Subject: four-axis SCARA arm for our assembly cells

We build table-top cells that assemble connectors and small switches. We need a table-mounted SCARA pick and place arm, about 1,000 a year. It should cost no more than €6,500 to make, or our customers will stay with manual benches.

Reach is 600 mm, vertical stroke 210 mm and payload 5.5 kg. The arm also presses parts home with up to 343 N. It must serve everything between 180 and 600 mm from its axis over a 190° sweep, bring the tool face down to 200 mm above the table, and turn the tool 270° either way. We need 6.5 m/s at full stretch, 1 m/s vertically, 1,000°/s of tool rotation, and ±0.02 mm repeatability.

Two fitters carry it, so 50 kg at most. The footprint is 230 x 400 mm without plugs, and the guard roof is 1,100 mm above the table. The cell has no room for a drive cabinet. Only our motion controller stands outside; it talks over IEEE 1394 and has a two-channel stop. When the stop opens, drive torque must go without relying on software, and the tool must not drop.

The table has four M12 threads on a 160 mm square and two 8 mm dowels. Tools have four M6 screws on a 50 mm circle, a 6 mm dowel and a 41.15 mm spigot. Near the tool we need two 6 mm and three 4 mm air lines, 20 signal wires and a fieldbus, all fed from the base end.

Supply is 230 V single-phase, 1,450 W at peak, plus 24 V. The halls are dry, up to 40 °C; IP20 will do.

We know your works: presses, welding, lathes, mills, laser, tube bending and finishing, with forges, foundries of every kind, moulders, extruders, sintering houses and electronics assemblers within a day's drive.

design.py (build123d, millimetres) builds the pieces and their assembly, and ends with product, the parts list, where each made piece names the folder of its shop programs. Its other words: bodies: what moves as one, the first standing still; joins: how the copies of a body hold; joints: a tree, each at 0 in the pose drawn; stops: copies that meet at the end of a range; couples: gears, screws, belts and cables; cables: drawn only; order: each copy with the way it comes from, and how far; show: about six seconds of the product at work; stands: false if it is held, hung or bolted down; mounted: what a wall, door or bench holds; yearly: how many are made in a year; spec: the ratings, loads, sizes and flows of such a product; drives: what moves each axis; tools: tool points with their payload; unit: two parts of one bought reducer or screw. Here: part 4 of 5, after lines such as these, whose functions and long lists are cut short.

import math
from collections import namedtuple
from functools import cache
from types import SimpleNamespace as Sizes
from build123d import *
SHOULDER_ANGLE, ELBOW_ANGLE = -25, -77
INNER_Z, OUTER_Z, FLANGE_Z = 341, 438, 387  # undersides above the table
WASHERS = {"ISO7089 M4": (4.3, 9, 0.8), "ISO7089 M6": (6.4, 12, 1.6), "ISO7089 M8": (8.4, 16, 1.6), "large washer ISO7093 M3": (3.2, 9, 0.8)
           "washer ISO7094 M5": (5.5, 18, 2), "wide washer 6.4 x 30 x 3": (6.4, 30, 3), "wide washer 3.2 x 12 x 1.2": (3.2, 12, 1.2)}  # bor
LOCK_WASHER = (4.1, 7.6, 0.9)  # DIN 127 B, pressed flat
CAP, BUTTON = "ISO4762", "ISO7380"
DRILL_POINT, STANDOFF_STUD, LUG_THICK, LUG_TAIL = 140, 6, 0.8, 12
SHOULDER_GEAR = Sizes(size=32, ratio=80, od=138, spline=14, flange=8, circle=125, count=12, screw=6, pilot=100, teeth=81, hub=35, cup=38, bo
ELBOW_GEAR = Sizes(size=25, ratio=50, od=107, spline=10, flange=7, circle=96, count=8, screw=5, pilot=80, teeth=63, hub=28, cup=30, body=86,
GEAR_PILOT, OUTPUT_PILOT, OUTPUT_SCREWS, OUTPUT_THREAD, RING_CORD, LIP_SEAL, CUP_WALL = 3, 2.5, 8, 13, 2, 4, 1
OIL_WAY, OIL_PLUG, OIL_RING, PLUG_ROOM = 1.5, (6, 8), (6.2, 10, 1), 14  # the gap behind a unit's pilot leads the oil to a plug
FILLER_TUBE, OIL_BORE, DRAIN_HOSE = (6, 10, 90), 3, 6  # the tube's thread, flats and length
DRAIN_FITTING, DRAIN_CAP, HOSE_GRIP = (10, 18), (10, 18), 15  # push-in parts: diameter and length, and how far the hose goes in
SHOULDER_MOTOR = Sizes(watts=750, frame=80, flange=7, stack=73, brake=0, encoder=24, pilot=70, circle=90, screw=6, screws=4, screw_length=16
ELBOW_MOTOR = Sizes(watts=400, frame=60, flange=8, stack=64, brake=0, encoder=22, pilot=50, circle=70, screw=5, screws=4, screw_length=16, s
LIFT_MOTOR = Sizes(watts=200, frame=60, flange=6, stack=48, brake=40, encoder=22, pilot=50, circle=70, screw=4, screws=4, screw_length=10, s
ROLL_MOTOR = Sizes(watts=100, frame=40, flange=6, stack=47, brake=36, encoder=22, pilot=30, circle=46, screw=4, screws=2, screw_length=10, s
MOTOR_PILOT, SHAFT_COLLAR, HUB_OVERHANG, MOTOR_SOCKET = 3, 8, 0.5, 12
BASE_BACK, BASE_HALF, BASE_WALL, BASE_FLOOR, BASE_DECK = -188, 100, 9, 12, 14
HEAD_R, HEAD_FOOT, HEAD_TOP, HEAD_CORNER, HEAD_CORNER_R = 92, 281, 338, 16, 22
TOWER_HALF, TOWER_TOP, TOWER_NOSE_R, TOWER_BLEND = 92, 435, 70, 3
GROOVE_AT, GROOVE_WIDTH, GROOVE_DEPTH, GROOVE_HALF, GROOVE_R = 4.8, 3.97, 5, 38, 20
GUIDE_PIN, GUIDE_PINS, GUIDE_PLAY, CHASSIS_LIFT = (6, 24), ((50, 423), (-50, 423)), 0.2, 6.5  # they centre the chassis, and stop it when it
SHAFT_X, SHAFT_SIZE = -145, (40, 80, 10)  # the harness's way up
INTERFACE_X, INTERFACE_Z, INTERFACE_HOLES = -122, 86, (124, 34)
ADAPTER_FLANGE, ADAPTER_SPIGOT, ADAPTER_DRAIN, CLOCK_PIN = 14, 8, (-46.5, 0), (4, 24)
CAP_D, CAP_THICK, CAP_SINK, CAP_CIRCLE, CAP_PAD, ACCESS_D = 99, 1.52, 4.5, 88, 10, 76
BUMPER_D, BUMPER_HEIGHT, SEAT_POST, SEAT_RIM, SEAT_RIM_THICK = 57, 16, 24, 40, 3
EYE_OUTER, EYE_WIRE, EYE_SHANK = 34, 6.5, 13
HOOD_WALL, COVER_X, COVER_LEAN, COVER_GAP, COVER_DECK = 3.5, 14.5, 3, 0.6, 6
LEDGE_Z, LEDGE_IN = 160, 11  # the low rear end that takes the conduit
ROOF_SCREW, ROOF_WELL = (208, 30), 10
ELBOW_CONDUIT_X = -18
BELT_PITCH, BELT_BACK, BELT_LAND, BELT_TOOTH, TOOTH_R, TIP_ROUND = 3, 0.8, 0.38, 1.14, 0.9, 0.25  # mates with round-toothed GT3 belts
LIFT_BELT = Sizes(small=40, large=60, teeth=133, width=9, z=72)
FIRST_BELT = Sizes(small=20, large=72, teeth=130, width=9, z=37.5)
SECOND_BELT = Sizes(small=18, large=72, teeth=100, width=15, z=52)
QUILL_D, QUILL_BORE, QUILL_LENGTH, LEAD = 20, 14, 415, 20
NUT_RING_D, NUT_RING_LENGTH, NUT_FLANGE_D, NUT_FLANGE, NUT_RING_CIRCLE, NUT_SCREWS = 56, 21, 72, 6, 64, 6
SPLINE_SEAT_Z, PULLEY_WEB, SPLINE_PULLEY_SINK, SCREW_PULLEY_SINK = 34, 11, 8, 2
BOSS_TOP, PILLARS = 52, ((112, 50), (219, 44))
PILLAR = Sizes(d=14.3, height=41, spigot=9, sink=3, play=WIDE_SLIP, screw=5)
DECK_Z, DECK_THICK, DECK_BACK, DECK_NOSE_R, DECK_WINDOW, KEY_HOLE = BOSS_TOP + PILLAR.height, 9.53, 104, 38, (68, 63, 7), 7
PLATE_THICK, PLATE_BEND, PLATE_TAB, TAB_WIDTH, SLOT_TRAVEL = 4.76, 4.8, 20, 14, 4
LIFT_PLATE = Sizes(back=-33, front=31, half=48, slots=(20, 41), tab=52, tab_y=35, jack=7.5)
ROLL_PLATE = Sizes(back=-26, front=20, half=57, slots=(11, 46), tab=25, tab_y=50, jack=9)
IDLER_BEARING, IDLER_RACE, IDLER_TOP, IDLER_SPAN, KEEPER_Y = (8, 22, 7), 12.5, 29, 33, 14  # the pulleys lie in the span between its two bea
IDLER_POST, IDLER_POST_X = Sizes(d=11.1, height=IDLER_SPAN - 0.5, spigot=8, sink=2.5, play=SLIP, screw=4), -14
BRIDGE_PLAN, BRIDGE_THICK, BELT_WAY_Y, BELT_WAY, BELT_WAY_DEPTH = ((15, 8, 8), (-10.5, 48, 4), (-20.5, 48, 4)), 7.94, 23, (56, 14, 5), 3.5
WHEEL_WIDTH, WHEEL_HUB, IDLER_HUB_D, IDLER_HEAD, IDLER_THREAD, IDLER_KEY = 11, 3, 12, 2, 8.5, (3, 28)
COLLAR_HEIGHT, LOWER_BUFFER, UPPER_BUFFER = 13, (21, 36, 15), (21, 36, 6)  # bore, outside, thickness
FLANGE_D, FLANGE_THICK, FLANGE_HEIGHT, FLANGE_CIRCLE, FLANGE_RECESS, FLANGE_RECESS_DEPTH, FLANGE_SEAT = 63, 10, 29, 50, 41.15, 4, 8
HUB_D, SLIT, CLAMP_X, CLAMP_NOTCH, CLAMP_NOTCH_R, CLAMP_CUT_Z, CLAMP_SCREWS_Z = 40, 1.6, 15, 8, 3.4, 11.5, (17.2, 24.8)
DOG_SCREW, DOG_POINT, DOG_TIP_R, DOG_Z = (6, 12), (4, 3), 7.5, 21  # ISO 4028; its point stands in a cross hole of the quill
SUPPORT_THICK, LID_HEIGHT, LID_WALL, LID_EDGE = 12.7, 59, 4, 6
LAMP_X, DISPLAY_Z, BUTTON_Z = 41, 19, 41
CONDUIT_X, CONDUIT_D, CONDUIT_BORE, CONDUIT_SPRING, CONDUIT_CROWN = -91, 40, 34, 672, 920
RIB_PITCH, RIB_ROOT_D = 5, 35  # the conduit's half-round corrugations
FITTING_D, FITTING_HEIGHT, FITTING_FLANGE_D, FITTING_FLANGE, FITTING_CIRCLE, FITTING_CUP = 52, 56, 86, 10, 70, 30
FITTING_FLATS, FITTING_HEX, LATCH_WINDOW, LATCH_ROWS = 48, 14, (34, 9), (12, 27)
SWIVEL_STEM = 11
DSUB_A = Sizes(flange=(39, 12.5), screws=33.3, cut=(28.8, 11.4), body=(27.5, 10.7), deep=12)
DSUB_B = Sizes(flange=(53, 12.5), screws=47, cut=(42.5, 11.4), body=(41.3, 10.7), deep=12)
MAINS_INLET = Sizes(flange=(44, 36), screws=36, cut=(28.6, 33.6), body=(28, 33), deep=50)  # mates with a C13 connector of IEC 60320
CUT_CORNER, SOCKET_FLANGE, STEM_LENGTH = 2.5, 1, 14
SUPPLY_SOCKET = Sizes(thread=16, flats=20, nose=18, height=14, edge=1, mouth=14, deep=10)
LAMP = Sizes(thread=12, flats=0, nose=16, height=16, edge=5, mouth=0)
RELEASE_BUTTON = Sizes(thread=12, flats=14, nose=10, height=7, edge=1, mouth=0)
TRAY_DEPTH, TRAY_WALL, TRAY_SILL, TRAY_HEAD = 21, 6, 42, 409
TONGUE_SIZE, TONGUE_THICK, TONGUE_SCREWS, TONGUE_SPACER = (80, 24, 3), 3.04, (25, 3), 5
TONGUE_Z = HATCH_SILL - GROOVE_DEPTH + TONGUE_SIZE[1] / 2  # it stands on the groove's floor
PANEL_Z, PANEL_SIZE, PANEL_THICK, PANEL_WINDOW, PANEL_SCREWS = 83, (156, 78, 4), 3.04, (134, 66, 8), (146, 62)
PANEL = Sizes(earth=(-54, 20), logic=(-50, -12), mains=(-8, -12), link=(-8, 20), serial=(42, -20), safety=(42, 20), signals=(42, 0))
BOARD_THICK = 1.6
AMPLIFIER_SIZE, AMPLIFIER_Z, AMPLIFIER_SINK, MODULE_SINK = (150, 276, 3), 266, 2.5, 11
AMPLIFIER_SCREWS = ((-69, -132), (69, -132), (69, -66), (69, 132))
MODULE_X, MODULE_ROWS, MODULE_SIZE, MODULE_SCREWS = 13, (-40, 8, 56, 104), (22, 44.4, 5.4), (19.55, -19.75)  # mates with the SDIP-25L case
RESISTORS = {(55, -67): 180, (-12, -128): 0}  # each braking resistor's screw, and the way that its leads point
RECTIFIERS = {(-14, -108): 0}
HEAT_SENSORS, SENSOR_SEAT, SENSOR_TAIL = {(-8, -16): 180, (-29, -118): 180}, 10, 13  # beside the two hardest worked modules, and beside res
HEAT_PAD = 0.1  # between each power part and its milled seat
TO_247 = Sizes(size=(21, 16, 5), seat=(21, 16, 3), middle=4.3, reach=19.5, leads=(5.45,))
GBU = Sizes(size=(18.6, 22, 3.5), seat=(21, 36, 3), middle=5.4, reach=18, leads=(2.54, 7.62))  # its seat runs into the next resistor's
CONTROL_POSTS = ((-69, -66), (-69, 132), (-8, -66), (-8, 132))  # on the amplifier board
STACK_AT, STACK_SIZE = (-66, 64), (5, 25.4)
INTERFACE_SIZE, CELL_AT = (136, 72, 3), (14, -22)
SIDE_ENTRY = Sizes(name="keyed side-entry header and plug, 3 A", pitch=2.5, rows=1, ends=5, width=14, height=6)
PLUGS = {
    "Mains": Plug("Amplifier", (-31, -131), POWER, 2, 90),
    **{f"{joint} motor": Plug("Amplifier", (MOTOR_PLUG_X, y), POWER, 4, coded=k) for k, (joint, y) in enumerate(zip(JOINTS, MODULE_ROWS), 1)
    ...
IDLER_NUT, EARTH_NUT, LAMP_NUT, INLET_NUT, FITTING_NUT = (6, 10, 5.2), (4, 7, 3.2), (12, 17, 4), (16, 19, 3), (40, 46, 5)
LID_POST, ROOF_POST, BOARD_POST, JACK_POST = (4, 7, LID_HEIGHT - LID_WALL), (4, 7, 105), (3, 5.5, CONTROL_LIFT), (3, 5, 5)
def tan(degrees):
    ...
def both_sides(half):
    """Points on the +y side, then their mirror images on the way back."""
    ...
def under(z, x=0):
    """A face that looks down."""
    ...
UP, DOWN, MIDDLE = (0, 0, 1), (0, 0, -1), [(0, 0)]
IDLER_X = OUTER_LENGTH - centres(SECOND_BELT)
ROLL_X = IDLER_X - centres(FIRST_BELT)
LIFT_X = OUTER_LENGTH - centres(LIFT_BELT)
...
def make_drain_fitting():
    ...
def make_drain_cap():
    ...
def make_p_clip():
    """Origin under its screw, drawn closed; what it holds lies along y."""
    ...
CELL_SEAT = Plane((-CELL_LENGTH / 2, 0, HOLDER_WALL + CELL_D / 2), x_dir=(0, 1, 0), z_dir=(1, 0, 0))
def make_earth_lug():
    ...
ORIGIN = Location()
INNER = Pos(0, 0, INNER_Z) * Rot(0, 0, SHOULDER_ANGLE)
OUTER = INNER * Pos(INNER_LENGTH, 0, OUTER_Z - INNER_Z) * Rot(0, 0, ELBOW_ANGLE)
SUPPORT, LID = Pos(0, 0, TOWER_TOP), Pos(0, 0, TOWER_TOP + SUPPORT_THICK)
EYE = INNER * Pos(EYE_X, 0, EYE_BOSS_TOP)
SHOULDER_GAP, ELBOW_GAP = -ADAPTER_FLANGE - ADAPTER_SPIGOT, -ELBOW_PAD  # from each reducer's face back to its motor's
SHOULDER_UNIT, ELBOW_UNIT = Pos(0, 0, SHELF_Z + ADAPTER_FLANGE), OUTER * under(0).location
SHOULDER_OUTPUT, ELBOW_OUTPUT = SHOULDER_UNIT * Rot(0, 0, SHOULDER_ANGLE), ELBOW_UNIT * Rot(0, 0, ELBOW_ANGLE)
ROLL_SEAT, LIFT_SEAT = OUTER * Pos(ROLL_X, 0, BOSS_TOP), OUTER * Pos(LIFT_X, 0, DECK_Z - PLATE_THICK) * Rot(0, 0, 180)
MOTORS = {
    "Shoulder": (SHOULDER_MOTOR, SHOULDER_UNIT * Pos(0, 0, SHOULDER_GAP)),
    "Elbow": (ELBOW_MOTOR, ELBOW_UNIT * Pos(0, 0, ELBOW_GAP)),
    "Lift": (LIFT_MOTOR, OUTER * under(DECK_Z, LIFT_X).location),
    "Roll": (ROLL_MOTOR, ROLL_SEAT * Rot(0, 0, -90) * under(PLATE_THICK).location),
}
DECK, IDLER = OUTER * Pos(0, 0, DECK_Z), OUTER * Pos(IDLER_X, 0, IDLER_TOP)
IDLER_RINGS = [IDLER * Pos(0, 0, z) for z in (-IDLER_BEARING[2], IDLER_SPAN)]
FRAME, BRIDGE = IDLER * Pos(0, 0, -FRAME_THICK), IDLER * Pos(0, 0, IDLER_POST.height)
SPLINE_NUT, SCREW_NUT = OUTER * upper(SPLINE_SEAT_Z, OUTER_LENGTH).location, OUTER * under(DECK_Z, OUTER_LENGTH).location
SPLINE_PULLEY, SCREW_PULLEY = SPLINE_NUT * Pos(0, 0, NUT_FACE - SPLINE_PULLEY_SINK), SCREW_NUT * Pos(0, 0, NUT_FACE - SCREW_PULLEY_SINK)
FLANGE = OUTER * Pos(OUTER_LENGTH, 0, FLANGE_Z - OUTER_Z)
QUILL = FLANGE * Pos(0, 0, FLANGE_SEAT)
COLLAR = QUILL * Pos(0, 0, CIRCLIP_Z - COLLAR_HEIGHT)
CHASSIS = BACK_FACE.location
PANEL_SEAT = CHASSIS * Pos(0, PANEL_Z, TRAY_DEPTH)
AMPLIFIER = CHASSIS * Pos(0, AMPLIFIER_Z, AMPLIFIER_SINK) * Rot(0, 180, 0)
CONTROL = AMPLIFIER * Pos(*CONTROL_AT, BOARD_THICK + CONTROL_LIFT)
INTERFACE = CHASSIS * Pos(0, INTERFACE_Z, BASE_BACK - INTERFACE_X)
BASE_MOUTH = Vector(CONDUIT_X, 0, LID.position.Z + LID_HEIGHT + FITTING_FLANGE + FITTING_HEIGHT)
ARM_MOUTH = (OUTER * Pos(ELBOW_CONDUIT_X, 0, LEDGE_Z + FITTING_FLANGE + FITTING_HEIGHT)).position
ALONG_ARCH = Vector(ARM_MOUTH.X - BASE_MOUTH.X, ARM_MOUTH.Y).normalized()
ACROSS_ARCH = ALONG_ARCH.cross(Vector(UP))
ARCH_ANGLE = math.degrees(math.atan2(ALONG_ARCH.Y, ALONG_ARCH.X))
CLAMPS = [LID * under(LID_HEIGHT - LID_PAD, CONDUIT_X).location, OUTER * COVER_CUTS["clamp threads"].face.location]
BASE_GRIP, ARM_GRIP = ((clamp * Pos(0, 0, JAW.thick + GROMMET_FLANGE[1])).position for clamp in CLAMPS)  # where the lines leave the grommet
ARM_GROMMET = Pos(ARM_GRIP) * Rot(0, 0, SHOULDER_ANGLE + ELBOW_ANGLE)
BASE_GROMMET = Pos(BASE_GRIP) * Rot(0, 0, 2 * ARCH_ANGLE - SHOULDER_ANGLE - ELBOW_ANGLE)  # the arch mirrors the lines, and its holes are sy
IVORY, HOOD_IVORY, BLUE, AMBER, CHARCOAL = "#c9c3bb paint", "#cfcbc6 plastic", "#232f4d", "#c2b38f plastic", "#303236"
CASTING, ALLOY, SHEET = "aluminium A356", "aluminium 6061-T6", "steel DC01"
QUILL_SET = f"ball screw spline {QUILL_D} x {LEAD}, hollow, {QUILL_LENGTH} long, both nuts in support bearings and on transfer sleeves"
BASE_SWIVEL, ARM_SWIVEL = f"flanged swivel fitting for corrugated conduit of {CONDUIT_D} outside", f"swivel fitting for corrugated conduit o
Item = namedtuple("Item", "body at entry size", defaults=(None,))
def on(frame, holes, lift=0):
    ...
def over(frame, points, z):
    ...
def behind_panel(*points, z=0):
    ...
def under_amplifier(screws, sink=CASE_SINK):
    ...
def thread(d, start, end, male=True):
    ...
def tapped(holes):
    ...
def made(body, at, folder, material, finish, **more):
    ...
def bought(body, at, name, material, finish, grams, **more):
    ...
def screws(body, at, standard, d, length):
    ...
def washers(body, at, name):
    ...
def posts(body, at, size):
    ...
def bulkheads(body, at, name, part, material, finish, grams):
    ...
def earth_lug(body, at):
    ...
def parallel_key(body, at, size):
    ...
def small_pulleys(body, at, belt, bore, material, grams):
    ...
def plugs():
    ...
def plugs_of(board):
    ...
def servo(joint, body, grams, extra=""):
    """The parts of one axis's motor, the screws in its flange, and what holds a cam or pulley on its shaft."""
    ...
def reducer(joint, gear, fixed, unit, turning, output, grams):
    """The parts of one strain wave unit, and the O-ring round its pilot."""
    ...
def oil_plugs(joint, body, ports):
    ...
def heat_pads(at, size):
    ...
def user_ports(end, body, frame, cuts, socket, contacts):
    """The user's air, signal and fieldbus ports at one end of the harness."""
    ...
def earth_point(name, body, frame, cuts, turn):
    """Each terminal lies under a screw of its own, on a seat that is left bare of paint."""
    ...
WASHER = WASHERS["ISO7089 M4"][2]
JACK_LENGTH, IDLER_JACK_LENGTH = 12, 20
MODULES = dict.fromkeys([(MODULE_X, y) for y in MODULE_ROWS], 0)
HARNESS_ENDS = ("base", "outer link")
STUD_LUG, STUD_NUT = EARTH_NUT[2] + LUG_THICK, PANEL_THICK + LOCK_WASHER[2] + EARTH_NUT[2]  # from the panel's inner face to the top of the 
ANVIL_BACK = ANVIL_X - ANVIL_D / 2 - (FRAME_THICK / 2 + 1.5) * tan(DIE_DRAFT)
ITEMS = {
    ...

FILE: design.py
    "Elbow output screw": screws("inner link", on(INNER, LINK_CUTS["elbow holes"], WASHERS["ISO7089 M6"][2]), CAP, ELBOW_GEAR.out_screw, 25),
    "Access cap": made("inner link", [INNER * LINK_CUTS[f"{end} cap threads"].face.location for end in ("shoulder", "elbow")], "access_cap", SHEET, IVORY),
    "Access cap screw": screws("inner link", [place for end in ("shoulder", "elbow") for place in on(INNER, LINK_CUTS[f"{end} cap threads"], CAP_THICK)], BUTTON, 4, 10),
    "Stop ring": made("inner link", [EYE], "stop_ring", "TPU", AMBER),
    "Eye seat": made("inner link", [EYE], "eye_seat", "free-cutting steel 11SMnPb30", "zinc steel"),
    "Eye seat washer": washers("inner link", on(INNER, LINK_CUTS["seat screw hole"]), "ISO7089 M8"),
    "Eye seat screw": screws("inner link", on(INNER, LINK_CUTS["seat screw hole"], WASHERS["ISO7089 M8"][2]), CAP, 8, 55),
    "Eye bolt": bought("inner link", [EYE * Pos(0, 0, BUMPER_HEIGHT + SEAT_RIM_THICK)], f"lifting eye bolt M8 x {EYE_SHANK}, 140 kg", "steel", "zinc steel", 48, threads=[thread(8, 0, -EYE_SHANK)]),
    "Name plate": made("inner link", [INNER * badge_face(side).location for side in (-1, 1)], "name_plate", "aluminium 5052-H32", "#eef0f4 paint"),
    # outer link and elbow
    "Outer link": made("outer link", [OUTER], "outer_link", CASTING, IVORY),
    **servo("Elbow", "outer link", (760, 280, 80), " and shaft seal"),
    **reducer("Elbow", ELBOW_GEAR, "outer link", ELBOW_UNIT, "inner link", ELBOW_OUTPUT, (400, 570, 20, 290, 90, 130)),
    # The elbow holds 60 cm3. It is filled beside the motor, and drained through the access cap under it.
    "Elbow motor O-ring": Item("outer link", [MOTORS["Elbow"][1] * Pos(0, 0, ring_seat(ELBOW_MOTOR)[1] / 2)], {"bought": f"ORING {ELBOW_MOTOR.pilot}x{RING_CORD}"}),
    **oil_plugs("Elbow", ("outer link", "inner link"), [*on(OUTER, ARM_CUTS["oil thread"]), *on(ELBOW_OUTPUT, output_cuts(ELBOW_GEAR)["oil thread"])]),
    "Elbow reducer screw": screws("outer link", over(ELBOW_UNIT, gear_holes(ELBOW_GEAR), ELBOW_GEAR.spline + ELBOW_GEAR.flange), CAP, ELBOW_GEAR.screw, 25),
    **earth_point("Arm", "outer link", OUTER, ARM_CUTS, 180),
    # roll drive
    "Spline nut": bought("spline nut", [SPLINE_NUT], QUILL_SET, "bearing steel", "bright steel", 380, threads=tapped(NUT_HOLES)),
    "Nut support ring": bought("outer link", [SPLINE_NUT, SCREW_NUT], QUILL_SET, "bearing steel", "grey steel", 280),
    "Spline ring screw": screws("outer link", over(SPLINE_NUT, DECK_CUTS["nut threads"].at, NUT_FLANGE), BUTTON, 4, 16),
    "Spline pulley": made("spline nut", [SPLINE_PULLEY], "spline_pulley", ALLOY, "aluminium"),
    "Spline pulley screw": screws("spline nut", on(SPLINE_PULLEY, pulley_cuts(SPLINE_PULLEY_SINK)["screw holes"]), CAP, 4, 16),
    "Idler frame": made("outer link", [FRAME], "idler_frame", ALLOY, "aluminium"),
    "Idler post": made("outer link", over(IDLER, IDLER_POSTS, IDLER_POST.height / 2), "idler_post", ALLOY, "aluminium"),
    "Idler bridge": made("outer link", [BRIDGE], "idler_bridge", ALLOY, "aluminium"),
    "Bridge screw": screws("outer link", over(BRIDGE, IDLER_POSTS, BRIDGE_THICK), CAP, IDLER_POST.screw, 50),
    "Idler bearing outer ring": Item("outer link", IDLER_RINGS, {"bought": "BEARING 608"}),
    "Idler bearing inner ring": Item("idler", IDLER_RINGS, {"bought": "BEARING 608"}),
    "Keeper washer": washers("outer link", on(FRAME, FRAME_CUTS["keeper threads"]), "large washer ISO7093 M3"),
    "Keeper screw": screws("outer link", on(FRAME, FRAME_CUTS["keeper threads"], WASHER), BUTTON, 3, 8),
    "Idler shaft": made("idler", [IDLER], "idler_shaft", "steel C45", "blackened steel", threads=[thread(IDLER_NUT[0], JOURNAL_END - 2, SHAFT_END)]),
    "Idler key": parallel_key("idler", [IDLER * key_face(IDLER_BEARING[0], IDLER_KEY, IDLER_SPAN / 2).location], IDLER_KEY),
    "Idler pinion": small_pulleys("idler", [IDLER], SECOND_BELT, IDLER_BEARING[0], "steel", 24),
    "Idler wheel": made("idler", [IDLER], "idler_wheel", ALLOY, "aluminium"),

    "Idler nut washer": washers("idler", [IDLER_RINGS[0] * under(0).location], "ISO7089 M6"),
    "Idler nut": Item("idler", [IDLER_RINGS[0] * under(-WASHERS["ISO7089 M6"][2]).location], {"bought": "ISO4032 M6"}),
    "Idler washer": washers("outer link", on(FRAME, FRAME_CUTS["slots"]), "ISO7089 M4"),
    "Idler screw": screws("outer link", on(FRAME, FRAME_CUTS["slots"], WASHER), CAP, 4, 20),
    "Idler jack screw": screws("outer link", on(FRAME, FRAME_CUTS["jack thread"], IDLER_JACK_LENGTH - (ANVIL_BACK - FRAME_BACK)), CAP, 4, IDLER_JACK_LENGTH),
    "Roll motor plate": made("outer link", [ROLL_SEAT], "roll_motor_plate", "mild steel S235", "zinc steel"),
    **servo("Roll", "outer link", (330, 90, 50, 210), " and 24 V holding brake, 0.3 N m"),
    "Roll motor pulley": small_pulleys("roll rotor", [MOTORS["Roll"][1]], FIRST_BELT, ROLL_MOTOR.shaft, "steel", 22),
    "Roll plate washer": washers("outer link", over(ROLL_SEAT, plate_screws(ROLL_PLATE), PLATE_THICK), "ISO7089 M4"),
    "Roll plate screw": screws("outer link", over(ROLL_SEAT, plate_screws(ROLL_PLATE), PLATE_THICK + WASHER), CAP, 4, 12),
    "Roll jack screw": screws("outer link", on(ROLL_SEAT, ROLL_PLATE_CUTS["jack thread"], JACK_LENGTH - (PILLARS[0][0] - PILLAR.d / 2 - ROLL_X - ROLL_PLATE.tab)), CAP, 4, JACK_LENGTH),
    **{name: bought("outer link", [OUTER * Pos(x, 0, belt.z)], f"timing belt GT3, pitch 3 mm, {belt.width} wide, endless, {belt.teeth * BELT_PITCH} long, {belt.teeth} teeth", "rubber", "black rubber", 9, flexible=True)
       for name, belt, x in (("First roll belt", FIRST_BELT, ROLL_X), ("Second roll belt", SECOND_BELT, IDLER_X), ("Lift belt", LIFT_BELT, LIFT_X))},
    # lift drive
    "Pillar": made("outer link", over(OUTER, both_sides(PILLARS), BOSS_TOP + PILLAR.height / 2), "pillar", ALLOY, "aluminium"),
    "Nut deck": made("outer link", [DECK], "nut_deck", ALLOY, "aluminium"),
    "Deck screw": screws("outer link", over(DECK, both_sides(PILLARS), DECK_THICK), CAP, PILLAR.screw, 65),
    "Ball screw nut": bought("screw nut", [SCREW_NUT], QUILL_SET, "bearing steel", "bright steel", 300, threads=tapped(NUT_HOLES)),
    "Screw ring screw": screws("outer link", over(SCREW_NUT, DECK_CUTS["nut threads"].at, NUT_FLANGE), CAP, 4, 16),
    "Screw pulley": made("screw nut", [SCREW_PULLEY], "screw_pulley", ALLOY, "aluminium"),
    "Screw pulley screw": screws("screw nut", on(SCREW_PULLEY, pulley_cuts(SCREW_PULLEY_SINK)["screw holes"]), CAP, 4, 16),
    "Lift motor plate": made("outer link", [LIFT_SEAT], "lift_motor_plate", "mild steel S235", "zinc steel"),
    **servo("Lift", "outer link", (570, 230, 80, 480), " and 24 V holding brake"),
    "Lift motor pulley": small_pulleys("lift rotor", [MOTORS["Lift"][1]], LIFT_BELT, LIFT_MOTOR.shaft, "aluminium", 42),
    "Lift plate washer": washers("outer link", over(LIFT_SEAT, plate_screws(LIFT_PLATE), PLATE_THICK + DECK_THICK), "ISO7089 M4"),
    "Lift plate screw": screws("outer link", over(LIFT_SEAT, plate_screws(LIFT_PLATE), PLATE_THICK + DECK_THICK + WASHER), CAP, 4, 16),
    "Lift jack screw": screws("outer link", [place * Rot(0, 180, 0) for place in on(LIFT_SEAT, LIFT_PLATE_CUTS["jack thread"], DECK_BACK - LIFT_X + LIFT_PLATE.tab - JACK_LENGTH)], CAP, 4, JACK_LENGTH),
    # quill
    "Quill": bought("quill", [QUILL], QUILL_SET, "bearing steel", "bright steel", 480),
    "Tool flange": made("quill", [FLANGE], "tool_flange", "free-cutting steel 11SMnPb30", "blackened steel"),
    "Flange clamp screw": screws("quill", on(FLANGE, FLANGE_CUTS["clamp holes"]), CAP, 4, 16),
    "Flange locating screw": bought("quill", on(FLANGE, FLANGE_CUTS["locating thread"], DOG_TIP_R + DOG_SCREW[1] - HUB_D / 2), "dog point set screw ISO4028 M{}x{}".format(*DOG_SCREW),
                                    "steel", "blackened steel", 1.7, threads=[thread(DOG_SCREW[0], 0, DOG_POINT[1] - DOG_SCREW[1])]),
    "Upper buffer": bought("quill", [FLANGE * Pos(0, 0, FLANGE_HEIGHT)], "urethane buffer ring {} x {} x {}".format(*UPPER_BUFFER), "rubber", "black rubber", 5),
    "Stop collar": made("quill", [COLLAR], "stop_collar", ALLOY, "aluminium"),
    "Collar clamp screw": screws("quill", on(COLLAR, COLLAR_CUTS["clamp holes"]), CAP, 4, 16),
    "Lower buffer": bought("quill", [QUILL * Pos(0, 0, BUFFER_Z)], "urethane buffer ring {} x {} x {}".format(*LOWER_BUFFER), "rubber", "black rubber", 12),
    "Quill circlip": bought("quill", [QUILL * Pos(0, 0, CIRCLIP_Z) * Rot(0, 0, -90)], "shaft circlip DIN 471 20 x 1.2, groove 19 x 1.3", "spring steel", "blackened steel", 1.3),
    # covers of the outer link
    "Trim band": made("outer link", [OUTER], "trim_band", "TPE", f"{BLUE} plastic"),
    "Rear cover": made("outer link", [OUTER], "rear_cover", CASTING, IVORY),
    "Rear cover screw": screws("outer link", [OUTER * face.location for face in COVER_FACES], BUTTON, 4, 10),
    **earth_point("Cover", "outer link", OUTER, COVER_CUTS, 15),
    "Hood": made("outer link", [OUTER], "hood", "ABS V0", HOOD_IVORY),
    "Hood screw": screws("outer link", [OUTER * face.location for face in HOOD_FACES], BUTTON, 4, 10),
    "Roof post": posts("outer link", over(DECK, both_sides([ROOF_SCREW]), DECK_THICK), ROOF_POST),
    "Roof screw": screws("outer link", on(OUTER, HOOD_CUTS["roof holes"]), BUTTON, 4, 10),
    "Swivel fitting": bought("outer link", on(OUTER, COVER_CUTS["conduit hole"]), ARM_SWIVEL, "PA6", "#222326 plastic", 25, threads=[thread(40, 0, -SWIVEL_STEM)]),
    "Arm swivel collar": bought("arm swivel", on(OUTER, COVER_CUTS["conduit hole"], FITTING_FLANGE + FITTING_HEX), ARM_SWIVEL, "PA6", "#222326 plastic", 40),
    "Fitting lock nut": bought("outer link", [OUTER * under(LEDGE_Z - COVER_DECK, ELBOW_CONDUIT_X).location], "gland lock nut M40x1.5", "brass", "nickel", 25, threads=[thread(40, 0, FITTING_NUT[2], False)]),
    **user_ports("Arm", "outer link", OUTER, COVER_CUTS, DSUB_A, 26),
    # shoulder housing
    "Harness support": made("base", [SUPPORT], "harness_support", ALLOY, f"{BLUE} paint"),
    "Harness support screw": screws("base", on(SUPPORT, SUPPORT_CUTS["screw holes"]), CAP, 6, 25),
    **earth_point("Support", "base", SUPPORT, SUPPORT_CUTS, -90),
    "Lid post": posts("base", on(SUPPORT, SUPPORT_CUTS["post threads"]), LID_POST),
    "Harness lid": made("base", [LID], "harness_lid", CASTING, IVORY),
    "Lid screw": screws("base", on(LID, LID_CUTS["screw holes"]), BUTTON, 4, 10),
    **earth_point("Lid", "base", LID, LID_CUTS, 90),
    "Flange fitting": bought("base", on(LID, LID_CUTS["conduit hole"]), BASE_SWIVEL, "PA6", "#222326 plastic", 55),
    "Base swivel collar": bought("base swivel", on(LID, LID_CUTS["conduit hole"], FITTING_FLANGE + FITTING_HEX), BASE_SWIVEL, "PA6", "#222326 plastic", 40),
    "Fitting screw": screws("base", on(LID, LID_CUTS["fitting threads"], FITTING_FLANGE), BUTTON, 4, 16),
    "Harness grommet": made(HARNESS_ENDS, [BASE_GROMMET, ARM_GROMMET], "harness_grommet", "TPE", "black rubber"),
    "Clamp bracket": made(HARNESS_ENDS, CLAMPS, "clamp_bracket", ALLOY, "aluminium"),
    "Clamp jaw": made(HARNESS_ENDS, CLAMPS, "clamp_jaw", ALLOY, "aluminium"),
    "Clamp bracket screw": screws(sorted(2 * HARNESS_ENDS), [at for clamp in CLAMPS for at in on(clamp, FIXED_JAW_CUTS["tail holes"], WASHER)], CAP, 4, 16),
    "Clamp bracket washer": washers(sorted(2 * HARNESS_ENDS), [at for clamp in CLAMPS for at in on(clamp, FIXED_JAW_CUTS["tail holes"])], "ISO7089 M4"),
    "Clamp jaw screw": screws(sorted(2 * HARNESS_ENDS), [at for clamp in CLAMPS for at in on(clamp, LOOSE_JAW_CUTS["screw holes"])], CAP, 3, 20),
    **user_ports("Base", "base", LID, LID_CUTS, DSUB_B, 25),
    "Status lamp": bulkheads("base", on(LID, LID_CUTS["lamp hole"]), "LED signal lamp 12 mm, 24 V 20 mA", LAMP, "PC", "#2b2926 plastic", 6),
    "Lamp nut": bought("base", [LID * under(LID_HEIGHT - LID_WALL, LAMP_X).location], "panel nut M12x1", "brass", "nickel", 1.5, threads=[thread(LAMP.thread, 0, LAMP_NUT[2], False)]),
    "Brake release button": bulkheads("base", on(LID, LID_CUTS["button thread"]), "sealed push button M12x1, momentary, 24 V 2 A", RELEASE_BUTTON, "stainless steel", "stainless steel", 10),
    "Status display": bought("base", on(LID, LID_CUTS["display"]), "two-digit LED panel display, serial, 5 V 40 mA", "PC", "#2a1515 plastic", 9),
    "Display screw": screws("base", on(LID, LID_CUTS["display threads"], SOCKET_FLANGE), BUTTON, 3, 6),
    # amplifier chassis
    "Chassis": made("base", [CHASSIS], "chassis", CASTING, "#1c1c1e paint"),
    "Chassis screw": screws("base", on(CHASSIS, CHASSIS_CUTS["screw hole"]), CAP, 6, 40),
    "Chassis tongue": made("base", [CHASSIS * Pos(0, TONGUE_Z, -TONGUE_SPACER - TONGUE_THICK)], "chassis_tongue", "mild steel S235", "zinc steel"),
    "Tongue spacer": bought("base", on(CHASSIS, CHASSIS_CUTS["tongue threads"]), "round spacer M4 x 5, bore 4.3, outside 8, aluminium", "aluminium", "aluminium", 0.5),
    "Tongue screw": screws("base", on(CHASSIS, CHASSIS_CUTS["tongue threads"], TONGUE_SPACER + TONGUE_THICK), CAP, 4, 16),
    "Connector panel": made("base", [PANEL_SEAT], "connector_panel", SHEET, "#26262a paint"),
    "Panel screw": screws("base", on(CHASSIS, CHASSIS_CUTS["panel threads"], PANEL_THICK), BUTTON, 3, 8),
    "Mains inlet": bought("base", over(PANEL_SEAT, [PANEL.mains], PANEL_THICK), "C14 inlet with T10A fuse and mains filter (choke, X2 and Y2 capacitors), 250 V 10 A", "steel", "black plastic", 60),
    "24 V inlet": bulkheads("base", over(PANEL_SEAT, [PANEL.logic], PANEL_THICK), "circular panel inlet M16x1, 2 poles, 24 V 8 A", SUPPLY_SOCKET, "PA6", "black plastic", 14),
    "Inlet nut": bought("base", behind_panel(PANEL.logic), "panel nut M16x1", "brass", "nickel", 3, threads=[thread(16, 0, INLET_NUT[2], False)]),
    "Link socket": bought("base", over(PANEL_SEAT, [PANEL.link], PANEL_THICK), "twin IEEE 1394 panel socket", "steel", "nickel", 8),
    "Nine-pole socket": bought("base", over(PANEL_SEAT, [PANEL.serial, PANEL.safety], PANEL_THICK), "D-sub panel socket, 9 poles, 3 A", "steel", "nickel", 7),
    "Signal socket": bought("base", over(PANEL_SEAT, [PANEL.signals], PANEL_THICK), "D-sub panel socket, 26 poles, 1 A", "steel", "nickel", 12),
    "Panel jack post": posts("base", on(PANEL_SEAT, PANEL_CUTS["socket threads"], SOCKET_FLANGE), JACK_POST),
    "Inlet screw": screws("base", on(PANEL_SEAT, PANEL_CUTS["inlet threads"], SOCKET_FLANGE), BUTTON, 3, 6),
    # The earth stud is screwed through the panel and locked by a nut on each side. The panel's lug lies between head and inner nut; the outermost nut is the user's.
    "Panel earth lug": earth_lug("base", behind_panel(PANEL.earth, z=EARTH_NUT[2])),
    "Panel earth screw": screws("base", behind_panel(PANEL.earth, z=STUD_LUG + LOCK_WASHER[2]), CAP, 4, 20),
    "Panel earth lock washer": bought("base", [*behind_panel(PANEL.earth, z=STUD_LUG), *over(PANEL_SEAT, [PANEL.earth], PANEL_THICK)],
                                      "spring lock washer M4, DIN 127 B, {} x {} x {}".format(*LOCK_WASHER), "spring steel", "zinc steel", 0.2),
    "Panel earth nut": Item("base", [*behind_panel(PANEL.earth), *over(PANEL_SEAT, [PANEL.earth], PANEL_THICK + LOCK_WASHER[2])], {"bought": "ISO4032 M4"}),
    "Bonding washer": washers("base", over(PANEL_SEAT, [PANEL.earth], STUD_NUT), "ISO7089 M4"),
    "Bonding nut": Item("base", over(PANEL_SEAT, [PANEL.earth], STUD_NUT + WASHER), {"bought": "ISO4032 M4"}),
    **earth_point("Chassis", "base", CHASSIS, CHASSIS_CUTS, 0),
    "Amplifier board": made("base", [AMPLIFIER], "amplifier_board", "FR4", "#1d6b3a plastic"),
    "Power module": bought("base", under_amplifier(MODULES), "three-phase IGBT power module STGIPS10C60-H, 600 V 10 A", "epoxy", "black plastic", 14),
    "Module screw": screws("base", on(CHASSIS, CHASSIS_CUTS["module threads"], HEAT_PAD + MODULE_SIZE[2]), CAP, 3, 10),
    "Braking resistor": bought("base", under_amplifier(RESISTORS), "thick film power resistor LTO100, 270 ohm 100 W, TO-247", "epoxy", "black plastic", 3.5),
    "Resistor screw": screws("base", on(CHASSIS, CHASSIS_CUTS["resistor threads"], HEAT_PAD + TO_247.size[2]), CAP, 3, 10),
    "Rectifier": bought("base", under_amplifier(RECTIFIERS), "bridge rectifier GBU8M, 1000 V 8 A", "epoxy", "black plastic", 4),
    "Rectifier screw": screws("base", on(CHASSIS, CHASSIS_CUTS["rectifier thread"], HEAT_PAD + GBU.size[2]), CAP, 3, 8),
    "Module pad": heat_pads(under_amplifier(MODULES, MODULE_SINK), MODULE_SIZE),
    "Resistor pad": heat_pads(under_amplifier(RESISTORS, MODULE_SINK), TO_247.size),
    "Rectifier pad": heat_pads(under_amplifier(RECTIFIERS, MODULE_SINK), GBU.size),
    "Heat sensor": bought("base", under_amplifier(HEAT_SENSORS, MODULE_SINK), "NTC thermistor 10k in a ring lug M3, 150 C, double-insulated leads", "copper", "nickel", 0.8),
    "Heat sensor screw": screws("base", on(CHASSIS, CHASSIS_CUTS["sensor threads"], LUG_THICK), BUTTON, 3, 6),
    **plugs(),
    "Amplifier screw": screws("base", over(AMPLIFIER, AMPLIFIER_SCREWS, BOARD_THICK), BUTTON, 3, 8),
    "Board post": posts("base", over(AMPLIFIER, CONTROL_POSTS, BOARD_THICK), BOARD_POST),
    "Stack connector": bought("base", over(AMPLIFIER, [STACK_AT], BOARD_THICK), "board stacking header and socket, 2 x 10 poles at 2.54, 25 high, 3 A", "PBT-GF30", "black plastic", 9),
    "Control board": made("base", [CONTROL], "control_board", "FR4", "#1d6b3a plastic"),
    "Control screw": screws("base", over(CONTROL, CONTROL_HOLES, BOARD_THICK), BUTTON, 3, 6),
    "Interface board": made("base", [INTERFACE], "interface_board", "FR4", "#1d6b3a plastic"),
    "Interface screw": screws("base", on(ORIGIN, BASE_CUTS["interface threads"], BOARD_THICK), BUTTON, 4, 8),
    "Cell holder": bought("base", over(INTERFACE, [CELL_AT], BOARD_THICK), "board holder for one AA cell, solder pins", "PA6", "black plastic", 6),
    "Encoder cell": bought("base", [INTERFACE * Pos(*CELL_AT, BOARD_THICK) * CELL_SEAT.location], "primary cell ER14505, AA size, 3.6 V 2400 mAh", "steel", "#6b3fa0 paint", 18),
}


def fitted(name, piece=None):
    """Every copy of a piece in its place. Screws and washers are drawn from their sizes."""
    item = ITEMS[name]
    if piece is None:
        piece = make_screw(*item.size) if item.size[0] in (CAP, BUTTON) else make_flat_ring(*item.size)
    return [place * piece for place in item.at]


# ================================================================ harness but for its conduit
BEND = 3.3  # bend radius, in diameters
ARCH_STEPS = 10
IN_WORLD = {"base": ORIGIN, "outer link": OUTER}
INLET = (PANEL_SEAT * Pos(*PANEL.mains, PANEL_THICK - MAINS_INLET.deep)).position
LOOP = 100  # each lead from the chassis to the base hangs in a loop this deep, so that it is plugged while the chassis stands off
RIBBON_THICK, RISER_X = 1, -112
LID_FLOOR, ARM_GRIP_Z = LID.position.Z, ARM_GRIP.Z - OUTER_Z
# Between clamp and plug every motor lead has a service loop, so that lid and rear cover lift 60 mm with all plugs in.
# line: its place in the conduit. shaft: where it comes up the tower. lid: its loop's far x, its y going out and coming back, and its height. arm: its loop's corners in the outer link.
Lead = namedtuple("Lead", "line shaft lid arm")
MOTOR_LEADS = {
    ("Elbow", "power"): Lead(RIM_LINES[5], (-138, 32), (-20, 58, -4, 21), ((-53, 34, 115), (-30, 43, 60), (-47, -40, 44))),
    ("Lift", "power"): Lead(RIM_LINES[9], (-134, 26), (-23, 35, -34, 26), ((95, -57, 121),)),
    ("Roll", "power"): Lead(RIM_LINES[2], (-129, 20), (-17, 20, -19, 10), ((8, 37, 124), (21, 37, 92), (30, 60, 75))),
    ("Elbow", "encoder"): Lead(RIM_LINES[4], (-138, 12), (-28, 45, 7, 19), ((-35, 44, 114), (-40, 20, 40), (-12, 48, 41))),
    ("Lift", "encoder"): Lead(RIM_LINES[0], (-139, -12), (-47, -41, 5, 19), ((46, 43, 123), (82, 33, 135))),
    ("Roll", "encoder"): Lead(RIM_LINES[3], (-138, 1), (-42, -16, 21, 14), ((18, 60, 126), (35, 25, 79), (56, 61, 58), (79, 61, 123))),
    ("Lift", "brake"): Lead(CORE_LINES[1], (-133, -22), (-42, -44, -6, 30), ((87, -39, 127),)),
}
# The user's lines: the place in the conduit, the corner that each makes in the lid, and how low it dips in the outer link.
USER_LINES = {
    ("user socket", 0): (RIM_LINES[7], (-94, -56, 13), 118),
    ("fieldbus socket", 0): (RIM_LINES[1], (-127, -26, 25), 122),
    ("6 mm air union", 0): (CORE_LINES[0], (-116, 7, 23), 120),
    ("6 mm air union", 1): (CORE_LINES[2], (-123, -8, 19), 118),
    ("4 mm air union", 0): (CORE_LINES[3], (-128, 49, 15), 125),
    ("4 mm air union", 1): (RIM_LINES[6], (-124, 15, 3), 118),
    ("4 mm air union", 2): (RIM_LINES[8], (-114, -15, 17), 127),
}


def waypoint(body, at, way):
    return [body, [round(v, 2) for v in at], [round(v, 4) for v in way]]


def laid(body, d, *turns):
    """A cable's way through one body: straight from corner to corner, each corner rounded."""
    turns = [(IN_WORLD[body] * Pos(Vector(p))).position for p in turns]
    ways = [(b - a).normalized() for a, b in zip(turns, turns[1:])]
    points = [waypoint(body, turns[0], ways[0])]
    for corner, before, after in zip(turns[1:], ways, ways[1:]):
        back = BEND * d * tan(before.get_angle(after) / 2) * (1 + 0.5 * max(before.dot(after), 0))
        points += [waypoint(body, corner - before * back, before), waypoint(body, corner + after * back, after)]
    return [*points, waypoint(body, turns[-1], ways[-1])]


@cache
def arch_line():
    """The conduit's middle line: up out of both fittings, and half an ellipse between them."""
    span, mouth = (ARM_MOUTH - BASE_MOUTH).dot(ALONG_ARCH), BASE_MOUTH.Z
    with BuildLine(Plane((CONDUIT_X, 0, 0), x_dir=ALONG_ARCH, z_dir=ACROSS_ARCH)) as line:
        Line((0, mouth), (0, CONDUIT_SPRING))
        EllipticalCenterArc((span / 2, CONDUIT_SPRING), span / 2, CONDUIT_CROWN - CONDUIT_SPRING, 0, arc_size=180)
        Line((span, CONDUIT_SPRING), (span, ARM_MOUTH.Z))
    return line.wire()


@cache
def arch_cut(share):
    """The conduit's cross-section at a share of its length, and the collar that turns with that half."""
    at, way = arch_line() @ share, arch_line() % share
    return "base swivel" if way.Z > 0 else "arm swivel", Plane(at, x_dir=ACROSS_ARCH, z_dir=way)


def arch(slot=(0, 0)):
    """The way through the conduit, for a line that lies so far off its middle in the outer link."""
    off = arch_cut(1)[1].to_local_coords(ARM_MOUTH + Vector(slot).rotate(Axis.Z, SHOULDER_ANGLE + ELBOW_ANGLE))
    carriers, cuts = zip(*[arch_cut(k / ARCH_STEPS) for k in range(ARCH_STEPS + 1)])
    return [waypoint(body, cut.from_local_coords(off), cut.z_dir) for body, cut in zip(("base", *carriers[1:-1], "outer link"), cuts)]


def corrugations():
    """The conduit's ribs, from one fitting to the other."""
    count, points = 4 * round(arch_line().length / RIB_PITCH), []
    for k in range(count + 1):
        body, cut = arch_cut(k / count)
        quarter = Plane(cut.location * Rot(0, 0, 90 * k))
        points.append(waypoint(body, cut.origin + quarter.x_dir * RIB_ROOT_D / 2, quarter.y_dir))
    return points


def cable(d, colour, through):
    return {"d": d, "finish": f"{colour} plastic", "through": through}


def crossing(d, colour, slot, start, lift_at, drop_to, end):
    """A line from the base over the arch into the outer link. It turns up at one height and comes down to the other."""
    middle = arch(slot)
    x, y, z = middle[0][1]
    down = (ELBOW_CONDUIT_X + slot[0], slot[1])
    return cable(d, colour, laid("base", d, *start, (x, y, lift_at), (x, y, z)) + middle[1:-1] + laid("outer link", d, (*down, ARM_MOUTH.Z - OUTER_Z), (*down, drop_to), *end))

def plug_end(name):
    """Where its lead leaves a plug."""
    kind = PLUGS[name].kind
    return (ITEMS[f"{name} plug"].at[0] * (Pos(kind.width / 2, 0, kind.height / 2) if kind is SIDE_ENTRY else Pos(0, 0, kind.height))).position


def socket_side(joint, which, frame, way):
    """The middle of one face of a motor's socket, in its link's coordinates."""
    motor, place = MOTORS[joint]
    return (frame.inverse() * place * Pos(motor_socket(motor, which))).position + Vector(way) * MOTOR_SOCKET / 2


def looped(plug, x, y, z):
    """From the amplifier through a hanging loop, then up the tower and through the shaft at x, y, to z above the harness support."""
    return [plug, (x, plug.Y, plug.Z), (x, plug.Y + 12, plug.Z - LOOP), (x, y, plug.Z - LOOP), (x, y, LID_FLOOR + z)]


def climb(plug, x, y, z, lane=0):
    """From the interface board up the front of the tower and through the shaft at x, y, to z above the harness support."""
    return [plug, plug + Vector(0, 0, 15), (RISER_X - lane, y, plug.Z + 90), (RISER_X - lane, y, HEAD_TOP), (x, y + lane, TOWER_TOP - 30), (x, y + lane, LID_FLOOR + z)]


def motor_lead(joint, which):
    (d, slot), shaft, (far, out, back, level), loop = MOTOR_LEADS[joint, which]
    colour, rise, plug = {"power": ("orange", looped, f"{joint} motor"), "encoder": ("green", climb, f"{joint} encoder"), "brake": ("white", climb, "Brake")}[which]
    z, aside = LID_FLOOR + level, loop[-1][1]
    end = socket_side(joint, which, OUTER, (0, math.copysign(1, aside), 0))
    return crossing(d, colour, slot, [*rise(plug_end(plug), *shaft, level), (far, out, z), (far, back, z)], z, loop[0][2], [*loop, (end.X, aside, end.Z), end])


def roll_brake_lead(d=3):
    """From the lift brake's plug over the roll motor to that one's brake."""
    start, end = socket_side("Lift", "brake", OUTER, (-1, 0, 0)), socket_side("Roll", "brake", OUTER, UP)
    return cable(d, "white", laid("outer link", d, start, (end.X, start.Y, start.Z), (end.X, end.Y, start.Z), end))


def user_line(name, k):
    """From a port in the lid to its twin in the rear cover; both come off with their clamps."""
    (d, slot), in_lid, in_arm = USER_LINES[name, k]
    colour, depth = {"user socket": ("grey", DSUB_B.deep), "fieldbus socket": ("violet", STEM_LENGTH)}.get(name, ("blue", STEM_LENGTH))
    lid, cover = (ITEMS[f"{side} {name}"].at[k] for side in ("Base", "Arm"))
    start, end = [(lid * Pos(0, 0, -back)).position for back in (depth, depth + 2 * d)], (OUTER.inverse() * cover * Pos(0, 0, -depth)).position
    x, y, z = in_lid
    return crossing(d, colour, slot, [*start, (x, y, LID_FLOOR + z)], LID_FLOOR + z, in_arm, [(end.X, end.Y, in_arm), end])


def status_lead(name, depth, y, d=3, pole=0):
    """It lies along the harness support and goes round three corners, which give the lid its slack."""
    place = ITEMS[name].at[0]
    end, before = ((place * Pos(pole, 0, -back)).position for back in (depth, depth + 16 + pole))
    way = climb(plug_end("Status") + Vector(0, y + 30, 0), SHAFT_X + 8, -32, 2, y + 32)
    return cable(d, "grey", laid("base", d, *way, (before.X, y, LID_FLOOR + 2), (before.X, y, before.Z), before, end))


def sensor_wire(pole, d=1.2):
    """From a heat sensor along the chassis's floor, and round the edge of both boards to its plug."""
    into_board, plug = AMPLIFIER.inverse(), PLUGS["Heat sensor"]
    start = (into_board * ITEMS["Heat sensor"].at[(pole - 1) // 2] * Pos(SENSOR_TAIL, (-1) ** pole, 1.5)).position
    end, edge = (into_board * ITEMS["Heat sensor plug"].at[0] * Pos(0, pole_at(plug, pole), plug.kind.height)).position, -AMPLIFIER_SIZE[0] / 2 - 2
    floor = AMPLIFIER_SINK + TRAY_WALL - TRAY_DEPTH + d
    turns = [start, start - Vector(4, 0, 0), (start.X - 12, start.Y, floor), (edge + 2 * (pole % 2), start.Y, floor), (edge, end.Y, floor + 2 * (1 - pole % 2)), (edge, end.Y, end.Z + 5), end + Vector(0, 0, 5), end]
    return cable(d, "white", laid("base", d, *[(AMPLIFIER * Pos(Vector(at))).position for at in turns]))


def drain_hose():
    """It falls beside the shoulder motor, and has a bight on the floor that lets its end be led out of the hatch."""
    top, end = ((ITEMS[name].at[0] * Pos(0, 0, size[1])).position for name, size in (("Drain fitting", DRAIN_FITTING), ("Drain cap", DRAIN_CAP)))
    turns = [top, top - Vector(0, 0, 14), (top.X, -28, top.Z - 50), (top.X, -28, 160), (20, -10, 100), (20, -10, end.Z), (end.X, -10, end.Z), end]
    return {"d": DRAIN_HOSE, "finish": "clear", "through": laid("base", DRAIN_HOSE, *turns)}


def panel_lead(name, depth, x, d=4):
    start, end = (PANEL_SEAT * Pos(*getattr(PANEL, name.lower()), PANEL_THICK - depth)).position, plug_end(name)
    return cable(d, "grey", laid("base", d, start, (BASE_BACK + 32, start.Y, start.Z), (x, end.Y, INTERFACE_Z + 60), (x, end.Y, end.Z), end))


def base_leads():
    """The shoulder motor's leads, the ribbon to the interface board and the mains."""
    power, encoder = (socket_side("Shoulder", which, ORIGIN, (-1, 0, 0)) for which in ("power", "encoder"))
    drive, count, trunk, store, mains = (plug_end(name) for name in ("Shoulder motor", "Shoulder encoder", "Trunk", "Interface", "Mains"))
    x, z = Vector(1, 0, 0), Vector(UP)
    return [
        cable(5, "orange", laid("base", 5, drive, drive + x * 60, drive + x * 62 - z * LOOP, (power.X - 20, power.Y, drive.Z - LOOP), power - x * 20, power)),
        cable(4.5, "green", laid("base", 4.5, count, count + z * 15, encoder - x * 45, encoder)),
        cable(RIBBON_THICK, "grey", laid("base", RIBBON_THICK, trunk, trunk + x * 22, trunk + x * 22 - z * 160, store + Vector(-8, -20, 30), store + Vector(-8, -20, -55), store - x * 8 - z * 55, store - x * 8, store)),
        cable(6, "black", laid("base", 6, INLET, INLET + x * 20, (INLET.X + 20, mains.Y, mains.Z), mains)),
    ]


def earth_leads():
    """From the inlet to the chassis, and from there to panel and base; from the harness support to its lid, and past both bearings to the outer link; from there to the rear cover.

    Each end of a lead has a terminal of its own.
    """
    def ends(frame, *names):
        return [(frame.inverse() * lug * Pos(0, 2.5 - LUG_TAIL, 4)).position for name in names for lug in ITEMS[f"{name} earth lug"].at]

    panel, from_inlet, to_panel, to_base, base, to_arm, to_lid, lid = ends(ORIGIN, "Panel", "Chassis", "Base", "Support", "Lid")
    to_cover, arm, cover = ends(OUTER, "Arm", "Cover")
    (d, slot), colour, x, z, floor = EARTH_LINE, "#9acd32", Vector(1, 0, 0), Vector(UP), BASE_FLOOR + 4
    bows, high, low = ((INLET + Vector(0, 8, 0), from_inlet, INLET.X + 10), (panel, to_panel, BASE_BACK + 14)), BASE_GRIP.Z - 9, ARM_GRIP_Z - 9
    return [
        *[cable(d, colour, laid("base", d, start, (at, start.Y, start.Z), (at, end.Y, end.Z), end)) for start, end, at in bows],
        cable(d, colour, laid("base", d, to_base, to_base + x * 24, (to_base.X + 24, 60, floor), *[(INTERFACE_X + LOOP / 2, y, floor) for y in (20, -20)], (base.X - 24, -40, floor), base - x * 24, base)),
        cable(d, colour, laid("base", d, to_lid, to_lid + z * 10, to_lid + z * 10 + x * 40, (to_lid.X + 40, lid.Y, lid.Z - 10), lid - z * 10, lid)),
        crossing(d, colour, slot, [to_arm, to_arm + z * 10, to_arm + z * 10 + x * 40, (to_arm.X + 40, to_arm.Y, high)], high, low, [(-44, 44, low), (-44, 44, arm.Z + 12), arm + z * 12, arm]),
        cable(d, colour, laid("outer link", d, cover, (cover.X, cover.Y, 100), (-22, 56, 100), (-22, 56, to_cover.Z + 22), to_cover + z * 22, to_cover)),
    ]


# ================================================================ order of assembly
def copies(*names):
    """Every copy of these pieces; a copy or a group stands for itself."""
    return [copy for name in names for copy in ([f"{name}-{k}" for k in range(1, len(ITEMS[name].at) + 1)] if name in ITEMS else [name])]


def place_of(copy):
    name, k = copy.rsplit("-", 1)
    return ITEMS[name].at[int(k) - 1]


def pointing(place):
    return [round(v, 4) for v in Plane(place).z_dir]


def put(*names, way=None, travel=150):
    return {"put": copies(*names), **({"from": list(way), "travel": travel} if way else {})}


def fit(*names, travel=80):
    """One step for each way that these pieces go in, each along its own axis."""
    steps = []
    for name in names:
        group = copies(*name) if isinstance(name, list) else copies(name)
        for way in dict.fromkeys(tuple(pointing(place_of(copy))) for copy in group):
            steps.append(put(*[copy for copy in group if tuple(pointing(place_of(copy))) == way], way=way, travel=travel))
    return steps


def aside(name, *steps, way, travel=200):
    """Built on the bench, then put in as one."""
    return [{"group": name, "steps": list(steps)}, put(f"@{name}", way=way, travel=travel)]


def motor_parts(joint):
    return [name for part in ("stator", "rotor", "brake", "encoder") if (name := f"{joint} {part}") in ITEMS]


def hub_steps(joint, hub, travel=80):
    return fit(f"{joint} {hub}", f"{joint} end washer", f"{joint} end screw", travel=travel)


def reducer_steps(joint, way):
    unit = [f"{joint} {part}" for part in ("circular spline", "bearing housing", "crossed rollers", "lip seal", "output flange", "flexspline")]
    return [*hub_steps(joint, "wave generator"), *fit(f"{joint} O-ring"), put(*unit, way=way)]


def oil_steps(joint):
    return fit(f"{joint} plug seal", f"{joint} oil plug", travel=150)


def earth_steps(name):
    return fit(f"{name} earth lug", f"{name} earth screw", travel=150)


def bearing(k):
    return put(f"Idler bearing outer ring-{k}", f"Idler bearing inner ring-{k}", way=UP)


def clamp_steps(k):
    """On the bench, the grommet of one end of the harness is laid into its bracket, and the jaw is drawn up until it meets that. Then the bracket is screwed on."""
    washers, feet, screws = ([f"Clamp {name}-{2 * k - n}" for n in (1, 0)] for name in ("bracket washer", "bracket screw", "jaw screw"))
    closing = [put(f"{name}-{k}", way=pointing(place_of(screws[0]))) for name in ("Harness grommet", "Clamp jaw")]
    return [*aside(f"clamp {k}", put(f"Clamp bracket-{k}"), *closing, *fit(screws), way=DOWN), *fit(washers, feet)]


def port_steps(end):
    return fit(*[f"{end} {port}" for port in ("6 mm air union", "4 mm air union", "fieldbus socket", "user socket", "jack post")])


REAR, FRONT = (-1, 0, 0), (1, 0, 0)
CAP_SCREWS = copies("Access cap screw")
# The belts are endless
IDLER_STEPS = [
    put("Idler bridge"),
    bearing(2),
    *fit("Idler shaft", "Idler key"),
    put("Idler pinion", way=DOWN),
    {"put": copies("Second roll belt"), "in_place": "wound"},
    put("Idler wheel", way=DOWN),
    {"put": copies("First roll belt"), "in_place": "wound"},
    *aside("idler frame", put("Idler frame"), bearing(1), *fit("Keeper washer", "Keeper screw", "Idler post", "Idler jack screw"), way=DOWN),
    *fit("Idler nut washer", "Idler nut", "Bridge screw"),
]
OUTER_LINK_STEPS = [
    put("Outer link"),
    *earth_steps("Arm"),
    *aside("elbow motor", put(*motor_parts("Elbow")), *fit("Elbow key", "Elbow motor O-ring"), way=UP),
    *fit("Elbow motor screw", travel=150),
    *reducer_steps("Elbow", DOWN),
    *fit("Elbow reducer screw"),
    *oil_steps("Elbow"),
    put("Nut support ring-1", "Spline nut", way=UP),
    *fit("Spline ring screw", "Spline pulley", "Spline pulley screw"),
    *aside("idler", *IDLER_STEPS, way=UP),
    *fit("Idler washer", "Idler screw"),
    *aside("roll motor", put("Roll motor plate"), put(*motor_parts("Roll"), way=UP), *fit("Roll motor screw", "Roll key", "Roll jack screw", travel=130), *hub_steps("Roll", "motor pulley"), way=UP),
    *fit("Roll plate washer", "Roll plate screw", "Pillar", travel=100),
    *aside("lift drive", put("Nut deck"), put("Nut support ring-2", "Ball screw nut", way=DOWN), *fit("Screw ring screw", "Screw pulley", "Screw pulley screw"),
           put("Lift motor plate", way=DOWN), *fit("Lift plate washer", "Lift plate screw"), put(*motor_parts("Lift"), way=UP), *fit("Lift motor screw", travel=130),
           *fit("Lift key", "Lift jack screw", travel=40), *hub_steps("Lift", "motor pulley", 40), {"put": copies("Lift belt"), "in_place": "wound"}, way=UP),
    # Each nut keeps its balls on a transfer sleeve until the quill's grooved end, wound in from below, pushes the sleeve out.
    {**put("Quill", way=DOWN, travel=QUILL_LENGTH), "lead": LEAD, "at": list(QUILL.position)},
    *fit("Deck screw", "Roof post", travel=200),
    *fit("Lower buffer", "Stop collar", "Quill circlip", "Collar clamp screw"),
    *aside("flange", put("Tool flange"), *fit("Upper buffer"), way=DOWN),
    *fit("Flange locating screw", "Flange clamp screw"),
]
CHASSIS_STEPS = [
    put("Chassis"),
    *fit("Tongue spacer"),
    put("Chassis tongue", way=FRONT),
    *fit("Tongue screw"),
    *earth_steps("Chassis"),
    *fit("Heat sensor", "Heat sensor screw"),
    *aside("panel", put("Connector panel"), *fit("Nine-pole socket", "Signal socket", "Panel jack post", "Mains inlet", "Link socket", "Inlet screw", "24 V inlet", "Inlet nut"),
           *aside("earth stud", put("Panel earth screw"), *[put(part, way=REAR, travel=40) for part in ("Panel earth lock washer-1", "Panel earth lug", "Panel earth nut-1")], way=FRONT),
           *fit("Panel earth lock washer-2", "Panel earth nut-2", "Bonding washer", "Bonding nut"), way=REAR),
    *fit("Panel screw", "Module pad", "Resistor pad", "Rectifier pad"),
    *aside("amplifier", put("Amplifier board"), put("Power module", "Braking resistor", "Rectifier", way=REAR), *fit(plugs_of("Amplifier"), "Stack connector"), way=FRONT),
    *fit("Module screw", "Resistor screw", "Rectifier screw", "Amplifier screw", "Board post"),
    *aside("control", put("Control board"), *fit(plugs_of("Control")), way=FRONT),
    *fit("Control screw"),
]
# The harness comes finished and tested, with both grommets on it. It is clamped to lid and rear cover, and plugged in while these stand off on its loops.
ORDER = [
    put("Base"),
    *fit("Guide pin", "Rating plate"),
    *aside("shoulder drive", put(*motor_parts("Shoulder")), *fit("Shoulder key"),
           *aside("adapter", put("Motor adapter"), *fit("Drain fitting"), way=UP), *fit("Shoulder motor screw", "Input seal", "Clocking pin", travel=150),
           *reducer_steps("Shoulder", UP), *fit("Holding screw"), way=UP, travel=300),
    *fit("Shoulder reducer screw", "Stop pad", "Stop pad screw", "Inner link", "Shoulder output washer", "Shoulder output screw", travel=200),
    *fit("Filler tube seal", "Filler tube", "Access cap-1", CAP_SCREWS[:3], travel=200),
    *fit("Stop ring", "Eye seat", "Eye seat washer", "Eye seat screw", "Eye bolt", "Name plate"),
    *aside("outer link", *OUTER_LINK_STEPS, way=UP),
    *fit("Elbow output washer", "Elbow output screw", "Access cap-2", CAP_SCREWS[3:], "Harness support", "Harness support screw", "Lid post"),
    *earth_steps("Support"),
    {"group": "drain end", "steps": [put("Drain clip"), *fit("Drain cap", travel=30)]},
    {"put": ["@drain end"], "path": [[-20, 0, 0], [0, -20, 30], [-120, 0, 0]]},
    *fit("Drain clip screw", travel=100),
    *oil_steps("Shoulder"),
    *aside("lid", put("Harness lid"), *earth_steps("Lid"), *port_steps("Base"), *fit("Status lamp", "Lamp nut", "Brake release button", "Status display", "Display screw", ["Flange fitting", "Base swivel collar"], "Fitting screw"),
           *clamp_steps(1), way=UP),
    *fit("Lid screw"),
    put("Trim band", way=UP, travel=350),
    *aside("rear cover", put("Rear cover"), *fit(["Swivel fitting", "Arm swivel collar"], "Fitting lock nut"), *earth_steps("Cover"), *port_steps("Arm"), *clamp_steps(2), way=UP),
    *fit("Rear cover screw"),
    *aside("interface", put("Interface board"), *fit(plugs_of("Interface"), "Cell holder"), put("Encoder cell", way=REAR), way=REAR),
    *fit("Interface screw", travel=100),
    *earth_steps("Base"),
    {"group": "chassis", "steps": CHASSIS_STEPS},
    {"put": ["@chassis"], "path": [[0, 0, (GROOVE_DEPTH + CHASSIS_LIFT) / 2], [-120, 0, 0]]},
    *fit("Chassis screw"),
    put("Hood", way=UP, travel=350),
    *fit("Hood screw", "Roof screw"),
]


def bodies():
    """The copies that move as one. A piece names one body, or one for each of its copies."""
    groups = {}
    for name, item in ITEMS.items():
        for k, copy in enumerate(copies(name)):
            groups.setdefault(item.body if isinstance(item.body, str) else item.body[k], []).append(copy)
    return groups


def hinge(name, fixed, moves, place, limit=None, drawn=0):
    """A joint about the vertical; its range is measured from the angle at which it is drawn."""
    return {"name": name, "type": "hinge", "on": fixed, "moves": moves, "at": list(place.position), "axis": list(UP), **({"range": [-limit - drawn, limit - drawn]} if limit else {})}


def swing(shoulder, elbow):
    """A move of the two links. The conduit stays in one upright plane, and turns the collars of both fittings with it."""
    mouth = (Rot(0, 0, shoulder) * OUTER * Rot(0, 0, elbow) * Pos(ELBOW_CONDUIT_X, 0)).position
    turn = math.degrees(math.atan2(mouth.Y, mouth.X - CONDUIT_X)) - ARCH_ANGLE
    return {"shoulder": shoulder, "elbow": elbow, "base swivel": round(turn, 1), "arm swivel": round(turn - shoulder - elbow, 1)}


if __name__ == "__main__":
    assembly = Compound(children=[
        *fitted("Base", make_base()),  # Base
        *fitted("Stop pad", make_stop_pad()),  # Stop pad
        *fitted("Stop pad screw"),  # Stop pad screw
        *fitted("Rating plate", make_rating_plate()),  # Rating plate
        *fitted("Guide pin", make_dowel(*GUIDE_PIN)),  # Guide pin
        *fitted("Base earth lug", make_earth_lug()),  # Base earth lug
        *fitted("Base earth screw"),  # Base earth screw
        *fitted("Motor adapter", make_motor_adapter()),  # Motor adapter
        *fitted("Clocking pin", make_dowel(*CLOCK_PIN)),  # Clocking pin
        *fitted("Shoulder stator", make_stator(SHOULDER_MOTOR)),  # Shoulder stator
        *fitted("Shoulder rotor", make_rotor(SHOULDER_MOTOR)),  # Shoulder rotor
        *fitted("Shoulder encoder", make_encoder(SHOULDER_MOTOR)),  # Shoulder encoder
        *fitted("Shoulder motor screw"),  # Shoulder motor screw
        *fitted("Shoulder circular spline", make_circular_spline(SHOULDER_GEAR)),  # Shoulder circular spline
        *fitted("Shoulder bearing housing", make_bearing_housing(SHOULDER_GEAR)),  # Shoulder bearing housing
        *fitted("Shoulder crossed rollers", make_crossed_rollers(SHOULDER_GEAR)),  # Shoulder crossed rollers
        *fitted("Shoulder lip seal", make_lip_seal(SHOULDER_GEAR)),  # Shoulder lip seal
        *fitted("Shoulder output flange", make_output_flange(SHOULDER_GEAR)),  # Shoulder output flange
        *fitted("Shoulder flexspline", make_flexspline(SHOULDER_GEAR)),  # Shoulder flexspline
        *fitted("Shoulder wave generator", make_wave_generator(SHOULDER_GEAR, SHOULDER_MOTOR, SHOULDER_GAP)),  # Shoulder wave generator
        *fitted("Shoulder O-ring", make_o_ring(SHOULDER_GEAR)),  # Shoulder O-ring
        *fitted("Input seal", make_input_seal()),  # Input seal
        *fitted("Shoulder key", make_key(*SHOULDER_MOTOR.key)),  # Shoulder key
        *fitted("Shoulder end washer"),  # Shoulder end washer
        *fitted("Shoulder end screw"),  # Shoulder end screw
        *fitted("Shoulder plug seal", make_flat_ring(*OIL_RING)),  # Shoulder plug seal
        *fitted("Shoulder oil plug"),  # Shoulder oil plug
        *fitted("Filler tube seal", make_flat_ring(*OIL_RING)),  # Filler tube seal
        *fitted("Filler tube", make_filler_tube()),  # Filler tube
        *fitted("Drain fitting", make_drain_fitting()),  # Drain fitting
        *fitted("Drain cap", make_drain_cap()),  # Drain cap
        *fitted("Drain clip", make_p_clip()),  # Drain clip
        *fitted("Drain clip screw"),  # Drain clip screw
        *fitted("Holding screw"),  # Holding screw
